Visit note: right-angle vacuum elbow for a pumping line

The customer builds vacuum chambers. The pump port faces upward, but there is no room for the line to rise, so it must turn level straight away. They need a rigid 90 degree elbow that also adapts the bolted port to their clamped line. They expect to take 200 a year.

**Port:** JIS B 2290, size 150. 235 mm outside, eight M10 bolts on a 210 mm circle. The port has the O-ring groove; the ring bears between 175 and 191 mm diameter. The line leaves midway between two bolts.

**Line:** ISO-K 100 to ISO 1609, 130 mm outside, 12 mm thick, with centring ring and claws. Some sites use a loose bolting collar, held by a 3 mm wire ring round the rim.

The customer supplies seals, claws and bolts.

**Needs**
- Each seal face no more than 150 mm from the crossing of the axes.
- Faces square within 1 degree; lengths repeatable within 2 mm.
- Bolts up to 50 mm long go in from the elbow's side. Claws and spanner need 30 mm beyond the clamp rim.
- At least 250 l/s of air in molecular flow.
- No more than 6 kg, for one fitter.
- Working pressure 1e-8 mbar at room temperature, after a bake-out; helium leak below 1e-8 mbar l/s.
- Baked in place at 150 °C.
- The purge relief valve opens at 1.5 bar over atmosphere, and the elbow must stand that.
- The line ends in an unrestrained bellows. It pulls the elbow along the line with 950 N under vacuum and pushes with 1,425 N at relief pressure. The port is the only support.
- Carries air, nitrogen, argon and water vapour. The inside is wiped by hand from both ends with isopropanol, and must have no pockets that trap gas.

**Design reasoning**

**A side load on a tall stem**

The two joints are fixed by their standards. What I have to design is the passage between them, and the way it is joined to two flat faces without spoiling them.

Atmospheric pressure on the walls is the everyday load, but the bellows matters more. At relief pressure it pushes with 1,425 N along the level axis, and only the port holds the elbow. So the upright leg is a cantilever, and its foot is the place to check.

Flow sets the bore. For a long tube I use 12 d³/l, in centimetres. A 3 inch tube with a 72 mm bore and 25.2 cm of axis gives 12 × 7.2³ / 25.2 = 178 l/s, which fails. A 4 inch tube, 101.6 mm outside with a 2.1 mm wall, has a 97.4 mm bore and gives 440 l/s. The opening passes about 11.6 l/s per cm², or 864 l/s, and the two in series give about 290 l/s. That rule runs about a tenth high for a tube only 2.6 bores long; the tabulated transmission of about 0.30 gives some 260 l/s. The corner takes a little more, so the 250 l/s asked for isn't shown yet.

**Turning the corner in 150 mm**

A stock long-radius bend has a 152 mm centre radius, so it is over the limit before it has a flange. A short-radius bend of about 102 mm would fit, but it needs straight ends to enter the flanges. That means a special bend or extra seams. A steel casting with a 5 mm wall, even smoothly curved, would weigh about 2.3 kg between the flanges; with 3.9 kg of flanges it comes to 6.2 kg, over the limit. A bought clamp elbow on a separate adapter adds another seal and more height.

I choose two straight tubes meeting in one 45 degree mitre. It turns the gas more abruptly than a bend, and what that costs in flow is still to be worked out. One saw cut makes the mitred ends of both tubes.

I set the level axis 122 mm above the port face and the clamp face 130 mm from the upright axis. Two port bolts sit under the level leg, 97 mm out and 40 mm to each side. Above their heads there is at least 68 mm between the flange's back and the tube, and a 50 mm bolt with its 6.4 mm head needs 56.4 mm. The clamp rim's lowest point is 44 mm above the flange's back, against the 30 mm asked for.

**One seam per joint, on the vacuum side**

The tubes could stand in the flanges with a fillet weld outside. That leaves a thin gap open to the vacuum, which would give off gas for days. Welding both sides is worse, because it seals a pocket that no leak test can reach. So each flange has a socket for the tube and a single weld inside the bore. The gap behind the weld opens to the air.

The sockets are 102.1 mm across. Stock tube can be 0.38 mm oversize, or 101.98 mm, and still enters. The tube stops on a shoulder 2 mm thick, close to the tube's 2.1 mm wall, so both edges melt together without filler. The flange bores match the tube at 97.4 mm.

Weld shrinkage decides how deep the shoulder lies. In the bolted flange, a 2 mm shoulder level with the seal face would put the seam 4.5 mm off the middle of a 13 mm disc, and the pull would dish it; I estimate nearly half a millimetre. I put the tube's seat at mid-thickness, 6.5 mm from the face, and cut a relief 110 mm across and 4.5 mm deep below it. The estimate falls to about 0.05 mm. The relief stays well inside the O-ring's 175 mm.

In the clamp flange the 4.5 mm deep centring recess does the same work. Its tube seat is also 6.5 mm from the face, close to the middle of 12 mm.

**The foot of the upright leg**

The push acts 115.5 mm above the tube's seat, so the moment is 165 N·m. The tube's section modulus is 16,000 mm³, which gives 10 MPa. A mitre raises bending stress by about 0.9 / (2.1 / 49.75)^(2/3) = 7.4. Even if the whole moment acted there, the stress would be 76 MPa.

The shoulder is thinner. Moment and pressure together lift about 25 N per mm of seam. With 1.3 mm from mid-wall to the socket's edge, bending in the 2 mm shoulder is 25 × 1.3 × 6 / 2² = 49 MPa. 304L stainless yields at 170 MPa cold and about 120 MPa at 180 °C, so both hold if the weld is fully fused. Each M10 port bolt gains at most 4 × 1,425 × 122 / (8 × 210) = 414 N from the push, and 0.15 × π × 191² / (4 × 8) = 537 N from pressure inside the O-ring. Together that is about 16 MPa on the bolt's 58 mm², which is small. For a long round tube the collapse pressure is about 2E/(1−ν²) × (t/D)³, near 40 bar; strength isn't what sets the wall.

All four pieces are 304L. It stands the bake-out bare, and its low carbon suits welding. Neither the gases carried nor isopropanol attack it.

**Making 200 a year**

No die or mould pays at this number. The bolted flange starts as a ring laser-cut from 15 mm plate, which leaves stock for both faces. Its back, bore and socket are turned, then eight 12 mm holes are drilled in a jig, the nearest two 22.5 degrees either side of the line. The relief and seal face are turned last, so no later cut grips that face. The seal face is plain because the port has the groove.

The clamp flange is turned from hollow bar. The claw groove is milled between two chuckings, and the recess and seal face are finished together in the second. A half-round groove in the rim takes the collar's wire ring. The tubes are sawn, and their square ends are faced to length from the mitre.

**Keeping two faces true through the welding**

1. Deburr and degrease the pieces. Clamp the tubes in V-blocks, tack them, check the angle and weld the mitre right through with argon inside. Dress the seam flush.
2. Seat both flanges on the tubes. Clamp their faces to two open, copper-faced plates at right angles, with a pin through one bolt hole to set the pattern.
3. Weld inside each flange, through the open plates, and let the elbow cool in the jig.
4. Gauge the angle, lengths, hole pattern, recess and flatness.
5. Mask the bores and seal faces, satin-polish the tubes and the bolted flange, remove the masks, passivate, wash and dry. Then leak-test, cap and bag.

**Against the brief**

- Port and line fit: met on the interface sizes. The bolted flange is 13 mm thick where its standard says 12, so the bolts grip 1 mm more.
- Collar: met; the rim groove is 3 mm wide and 1.5 mm deep.
- Reach: met, 122 and 130 mm, each ± 1 mm.
- Squareness and repeatability: the gauge limits are ± 0.5 degree and ± 1 mm. To be tested on each elbow.
- Access: met, 68 mm over the bolts and 44 mm below the clamp rim. The two bolts under the level leg need a spanner from the side.
- Flow: open, at about 260 l/s before the corner's loss, against 250. The drawn passage needs a molecular-flow calculation before release, and shorter legs if it falls short; then to be tested.
- Mass: met, a little over 5 kg against 6 kg.
- Working pressure and leak rate: to be tested. I set the leak limit at 1e-9 mbar l/s.
- Bake-out: met with FKM seals, which serve to 180 °C.
- Overpressure and bellows: met by calculation in the tubes, shoulder and port bolts. The clamp joint is allowed 1.5 bar only with eight M10 claws, at up to about 178 N each, and a support ring round the O-ring. The customer supplies these and has yet to confirm them; I must also ask what pressure the collar joint is rated for. Weld penetration is to be tested on a cut sample.
- Cleaning: met; the bore is empty, a gloved hand fits, and no gap is sealed in.

The main risk is that the seal faces are finished before welding. I accept a face only within 0.1 mm of its plane. The clamp recess may close by about 0.1 mm, inside its ± 0.2 mm gauge limit. The open socket gaps can hold wash water, so drying matters.

design.py (build123d, millimetres) builds the pieces and their assembly, and ends with product, the parts list, where each made piece names the folder of its shop programs. Its other words: joins: how the copies of a body hold; order: each copy with the way it comes from, and how far; stands: false if it is held, hung or bolted down; mounted: what a wall, door or bench holds; part_of: the larger machine; yearly: how many are made in a year; spec: the ratings, loads, sizes and flows of such a product; tolerances: datums, sizes and fits that matter, by piece.

FILE: design.py
"""Mitred 90 degree vacuum elbow, ISO-K 100 to JIS VF 150: a weldment of two tubes and two flanges."""
from build123d import *


MATERIAL = "stainless steel 304L"
EDGE = 0.5  # chamfer on rims and socket mouths
BREAK = 0.3  # chamfer on bolt holes, port mouths and the claw groove

# Tube, 4 inch, ASTM A269
TUBE_D = 101.6
WALL = 2.1
MITRE = 45
BORE = TUBE_D - 2 * WALL

# Weld socket, alike in both flanges; its gap stays open to the air
SOCKET_D = TUBE_D + 0.5  # takes tube at its upper limit, 0.38 over size
LIP = 2  # the shoulder that stops the tube, thin enough to fuse with its wall

# Bolted flange: JIS B 2290 VF 150, whose flat underside takes the O-ring of a VG 150 port
BASE_D = 235
BASE_T = 13  # thicker than the standard's 12
BOLT_CIRCLE = 210
BOLT_D = 12
BOLTS = 8
BOLT_START = 180 / BOLTS  # the holes straddle the plane of the bend
BASE_SEAT = BASE_T / 2  # the seam lies at mid-thickness, where its shrinkage doesn't dish the disc
RELIEF_D = 110  # sets the bead back from the seal face
RELIEF_DEPTH = BASE_SEAT - LIP

# Clamp flange: ISO 1609, ISO-K 100
CLAMP_D = 130
CLAMP_T = 12
RECESS_D = 102.2  # takes the centring ring
RECESS_DEPTH = 4.5
CLAW_OUTER_D = 125
CLAW_INNER_D = 115
CLAW_DEPTH = 2
WIRE_D = 3  # half-round rim groove for the retaining ring of a bolt collar
WIRE_Z = 5  # from the seal face
CLAMP_SEAT = RECESS_DEPTH + LIP

# Legs, from the crossing of the axes to each seal face
HEIGHT = 122
REACH = 130
# Tube lengths on the axis, from the square end to the mitre
UPRIGHT_L = HEIGHT - BASE_SEAT
LEVEL_L = REACH - CLAMP_SEAT


def make_bolted_flange():
    """The seal face lies on z = 0, and the socket opens upward."""
    with BuildPart() as flange:
        with BuildSketch():
            Circle(BASE_D / 2)
        extrude(amount=BASE_T)
        chamfer(flange.edges().filter_by(GeomType.CIRCLE), EDGE)
        # bore and weld socket
        with Locations((0, 0, BASE_T)):
            CounterBoreHole(BORE / 2, SOCKET_D / 2, BASE_T - BASE_SEAT)
        chamfer(flange.edges(Select.LAST).sort_by(Axis.Z)[-1], EDGE)
        # weld relief
        with BuildSketch():
            Circle(RELIEF_D / 2)
        extrude(amount=RELIEF_DEPTH, mode=Mode.SUBTRACT)
        chamfer(flange.edges(Select.LAST).sort_by(Axis.Z)[0], BREAK)
        # bolt holes
        with Locations((0, 0, BASE_T)), PolarLocations(BOLT_CIRCLE / 2, BOLTS, BOLT_START):
            Hole(BOLT_D / 2)
        chamfer(flange.edges(Select.LAST).filter_by(GeomType.CIRCLE), BREAK)
    return flange.part


def make_mitred_tube(length=LEVEL_L):
    """The square end lies on z = 0, and the long side toward -x."""
    with BuildPart() as tube:
        with BuildSketch():
            Circle(TUBE_D / 2)
            Circle(BORE / 2, mode=Mode.SUBTRACT)
        extrude(amount=length + TUBE_D)
        split(bisect_by=Plane.XY.offset(length).rotated((0, MITRE, 0)), keep=Keep.BOTTOM)
    return tube.part


def make_short_mitred_tube():
    return make_mitred_tube(UPRIGHT_L)


def make_clamp_flange():
    """The seal face lies on z = 0, and the socket opens upward."""
    with BuildPart() as flange:
        with BuildSketch():
            Circle(CLAMP_D / 2)
        extrude(amount=CLAMP_T)
        chamfer(flange.edges().filter_by(GeomType.CIRCLE), EDGE)
        # bore and weld socket
        with Locations((0, 0, CLAMP_T)):
            CounterBoreHole(BORE / 2, SOCKET_D / 2, CLAMP_T - CLAMP_SEAT)
        chamfer(flange.edges(Select.LAST).sort_by(Axis.Z)[-1], EDGE)
        # centring recess
        with BuildSketch():
            Circle(RECESS_D / 2)
        extrude(amount=RECESS_DEPTH, mode=Mode.SUBTRACT)
        chamfer(flange.edges(Select.LAST).sort_by(Axis.Z)[0], BREAK)
        # claw groove
        with BuildSketch(Plane.XY.offset(CLAMP_T)):
            Circle(CLAW_OUTER_D / 2)
            Circle(CLAW_INNER_D / 2, mode=Mode.SUBTRACT)
        extrude(amount=-CLAW_DEPTH, mode=Mode.SUBTRACT)
        chamfer(flange.edges(Select.LAST).group_by(Axis.Z)[-1], BREAK)
        # rim groove
        with BuildSketch(Plane.XZ), Locations((CLAMP_D / 2, WIRE_Z)):
            Circle(WIRE_D / 2)
        revolve(axis=Axis.Z, mode=Mode.SUBTRACT)
    return flange.part


if __name__ == "__main__":
    bolted_flange = make_bolted_flange()
    short_mitred_tube = make_short_mitred_tube()
    mitred_tube = make_mitred_tube()
    clamp_flange = make_clamp_flange()
    assembly = Compound(children=[
        Location((0, 0, 0)) * bolted_flange,  # Bolted flange-1
        Location((0, 0, BASE_SEAT)) * short_mitred_tube,  # Short mitred tube-1
        Location((LEVEL_L, 0, HEIGHT), (0, -90, 180)) * mitred_tube,  # Mitred tube-1
        Location((REACH, 0, HEIGHT), (0, -90, 0)) * clamp_flange,  # Clamp flange-1
    ])

SERVICE_C = [0, 180]  # over which FKM rings seal
OVERPRESSURE = 1.5  # bar over atmosphere; only with eight M10 claws and an outer support ring round the O-ring
COPIES = ["Bolted flange-1", "Short mitred tube-1", "Mitred tube-1", "Clamp flange-1"]

product = {
    "name": "Mitred 90 degree vacuum elbow, ISO-K 100 to JIS VF 150",
    "yearly": 200,
    "part_of": "vacuum pumping line",
    "stands": False,  # bolted to its port in use; unbolted, it stands on the large flange
    "mounted": ["Bolted flange-1"],
    "pieces": {
        "Bolted flange": {"folder": "bolted_flange", "material": MATERIAL, "finish": "satin stainless steel"},
        "Short mitred tube": {"folder": "short_mitred_tube", "material": MATERIAL, "finish": "satin stainless steel"},
        "Mitred tube": {"folder": "mitred_tube", "material": MATERIAL, "finish": "satin stainless steel"},
        "Clamp flange": {"folder": "clamp_flange", "material": MATERIAL, "finish": "bright stainless steel"},
    },
    "joins": [  # the seams are drawn as fitted, without their beads
        ["Short mitred tube-1", "Mitred tube-1", "weld"],  # TIG butt weld right through, argon inside, dressed flush
        ["Clamp flange-1", "Mitred tube-1", "weld"],  # TIG without filler, inside the bore
        ["Bolted flange-1", "Short mitred tube-1", "weld"],  # TIG without filler, inside the bore
    ],
    # The mitre is welded shut in V-blocks. The flanges are welded clamped to a jig of two open, copper-faced plates
    # at right angles; a nest on each takes the rim, and a pin in one bolt hole clocks the pattern.
    "order": [
        {"group": "bend", "steps": [
            {"put": ["Short mitred tube-1"]},
            {"put": ["Mitred tube-1"], "from": [1, 0, 0], "travel": 120},
            {"put": ["Clamp flange-1"], "from": [1, 0, 0], "travel": 30},
        ]},
        {"put": ["Bolted flange-1"]},
        {"put": ["@bend"], "from": [0, 0, 1], "travel": 30},
    ],
    "tolerances": {
        "Bolted flange": {
            "general": "ISO 2768-mK",
            "datums": [[BOLT_CIRCLE / 2 - BOLT_D, 0, 0], [SOCKET_D / 2, 0, (BASE_SEAT + BASE_T) / 2]],
            "features": [
                {"at": [BOLT_CIRCLE / 2 - BOLT_D, 0, 0], "place": 0.1, "ra": 0.8},  # seal face
                {"at": [SOCKET_D / 2, 0, (BASE_SEAT + BASE_T) / 2], "size": "H9"},
            ],
        },
        **{tube: {
            "general": "ISO 2768-mK",
            "datums": [[(TUBE_D - WALL) / 2, 0, 0], [-TUBE_D / 2, 0, length / 2]],
            "features": [{"at": [0, (TUBE_D - WALL) / 2, length], "place": 0.2}],  # mitre, so within 0.16 degree
        } for tube, length in (("Short mitred tube", UPRIGHT_L), ("Mitred tube", LEVEL_L))},
        "Clamp flange": {
            "general": "ISO 2768-mK",
            "datums": [[CLAW_INNER_D / 2, 0, 0], [RECESS_D / 2, 0, RECESS_DEPTH / 2]],
            "features": [
                {"at": [CLAW_INNER_D / 2, 0, 0], "place": 0.1, "ra": 0.8},  # seal face
                {"at": [RECESS_D / 2, 0, RECESS_DEPTH / 2], "size": "H10"},
                {"at": [SOCKET_D / 2, 0, (CLAMP_SEAT + CLAMP_T) / 2], "size": "H9"},
            ],
        },
    },
    "spec": {
        "size": [BASE_D / 2 + REACH, BASE_D, HEIGHT + CLAMP_D / 2],
        "grams": 5100,
        "weldment": {  # gauged on each elbow after welding: size, plus or minus
            "seal faces to each other, degrees": [2 * MITRE, 0.5],
            "bolt holes to the plane of the bend, degrees": [BOLT_START, 0.25],
            "upright leg": [HEIGHT, 1],
            "level leg": [REACH, 1],
            "each seal face off its plane": [0, 0.1],
            "centring recess": [RECESS_D, 0.2],
        },
        "mates": [
            ["Clamp flange-1", "ISO-K100 flange", [REACH, 0, HEIGHT], [1, 0, 0]],
            ["Bolted flange-1", "JIS VF150 flange", [0, 0, 0], [0, 0, -1]],
            ["Bolted flange-1", f"PCD {BOLT_CIRCLE}"],
        ],
        "vacuum": COPIES,
        "wetted": COPIES,
        "meets": ["air", "N2", "Ar", "water vapour"],
        "mbar": 1e-8,  # at room temperature, after a bake-out
        "bar": OVERPRESSURE,
        "bake_c": 150,
        "range_c": SERVICE_C,
        "celsius": SERVICE_C,
        "flows": [{"of": "air", "bar": OVERPRESSURE, "in": [LEVEL_L, 0, HEIGHT], "out": [0, 0, BASE_SEAT], "bore": 97}],
        "loads": [
            {"in": "Short mitred tube-1", "bar": OVERPRESSURE},
            {"in": "Mitred tube-1", "bar": OVERPRESSURE},
            # the pull of an evacuated bellows on the clamp flange
            {"on": "Clamp flange-1", "newtons": 950, "way": [1, 0, 0], "at": [REACH, 0, HEIGHT]},
            # its push at the rated overpressure
            {"on": "Clamp flange-1", "newtons": 1425, "way": [-1, 0, 0], "at": [REACH, 0, HEIGHT]},
        ],
    },
}
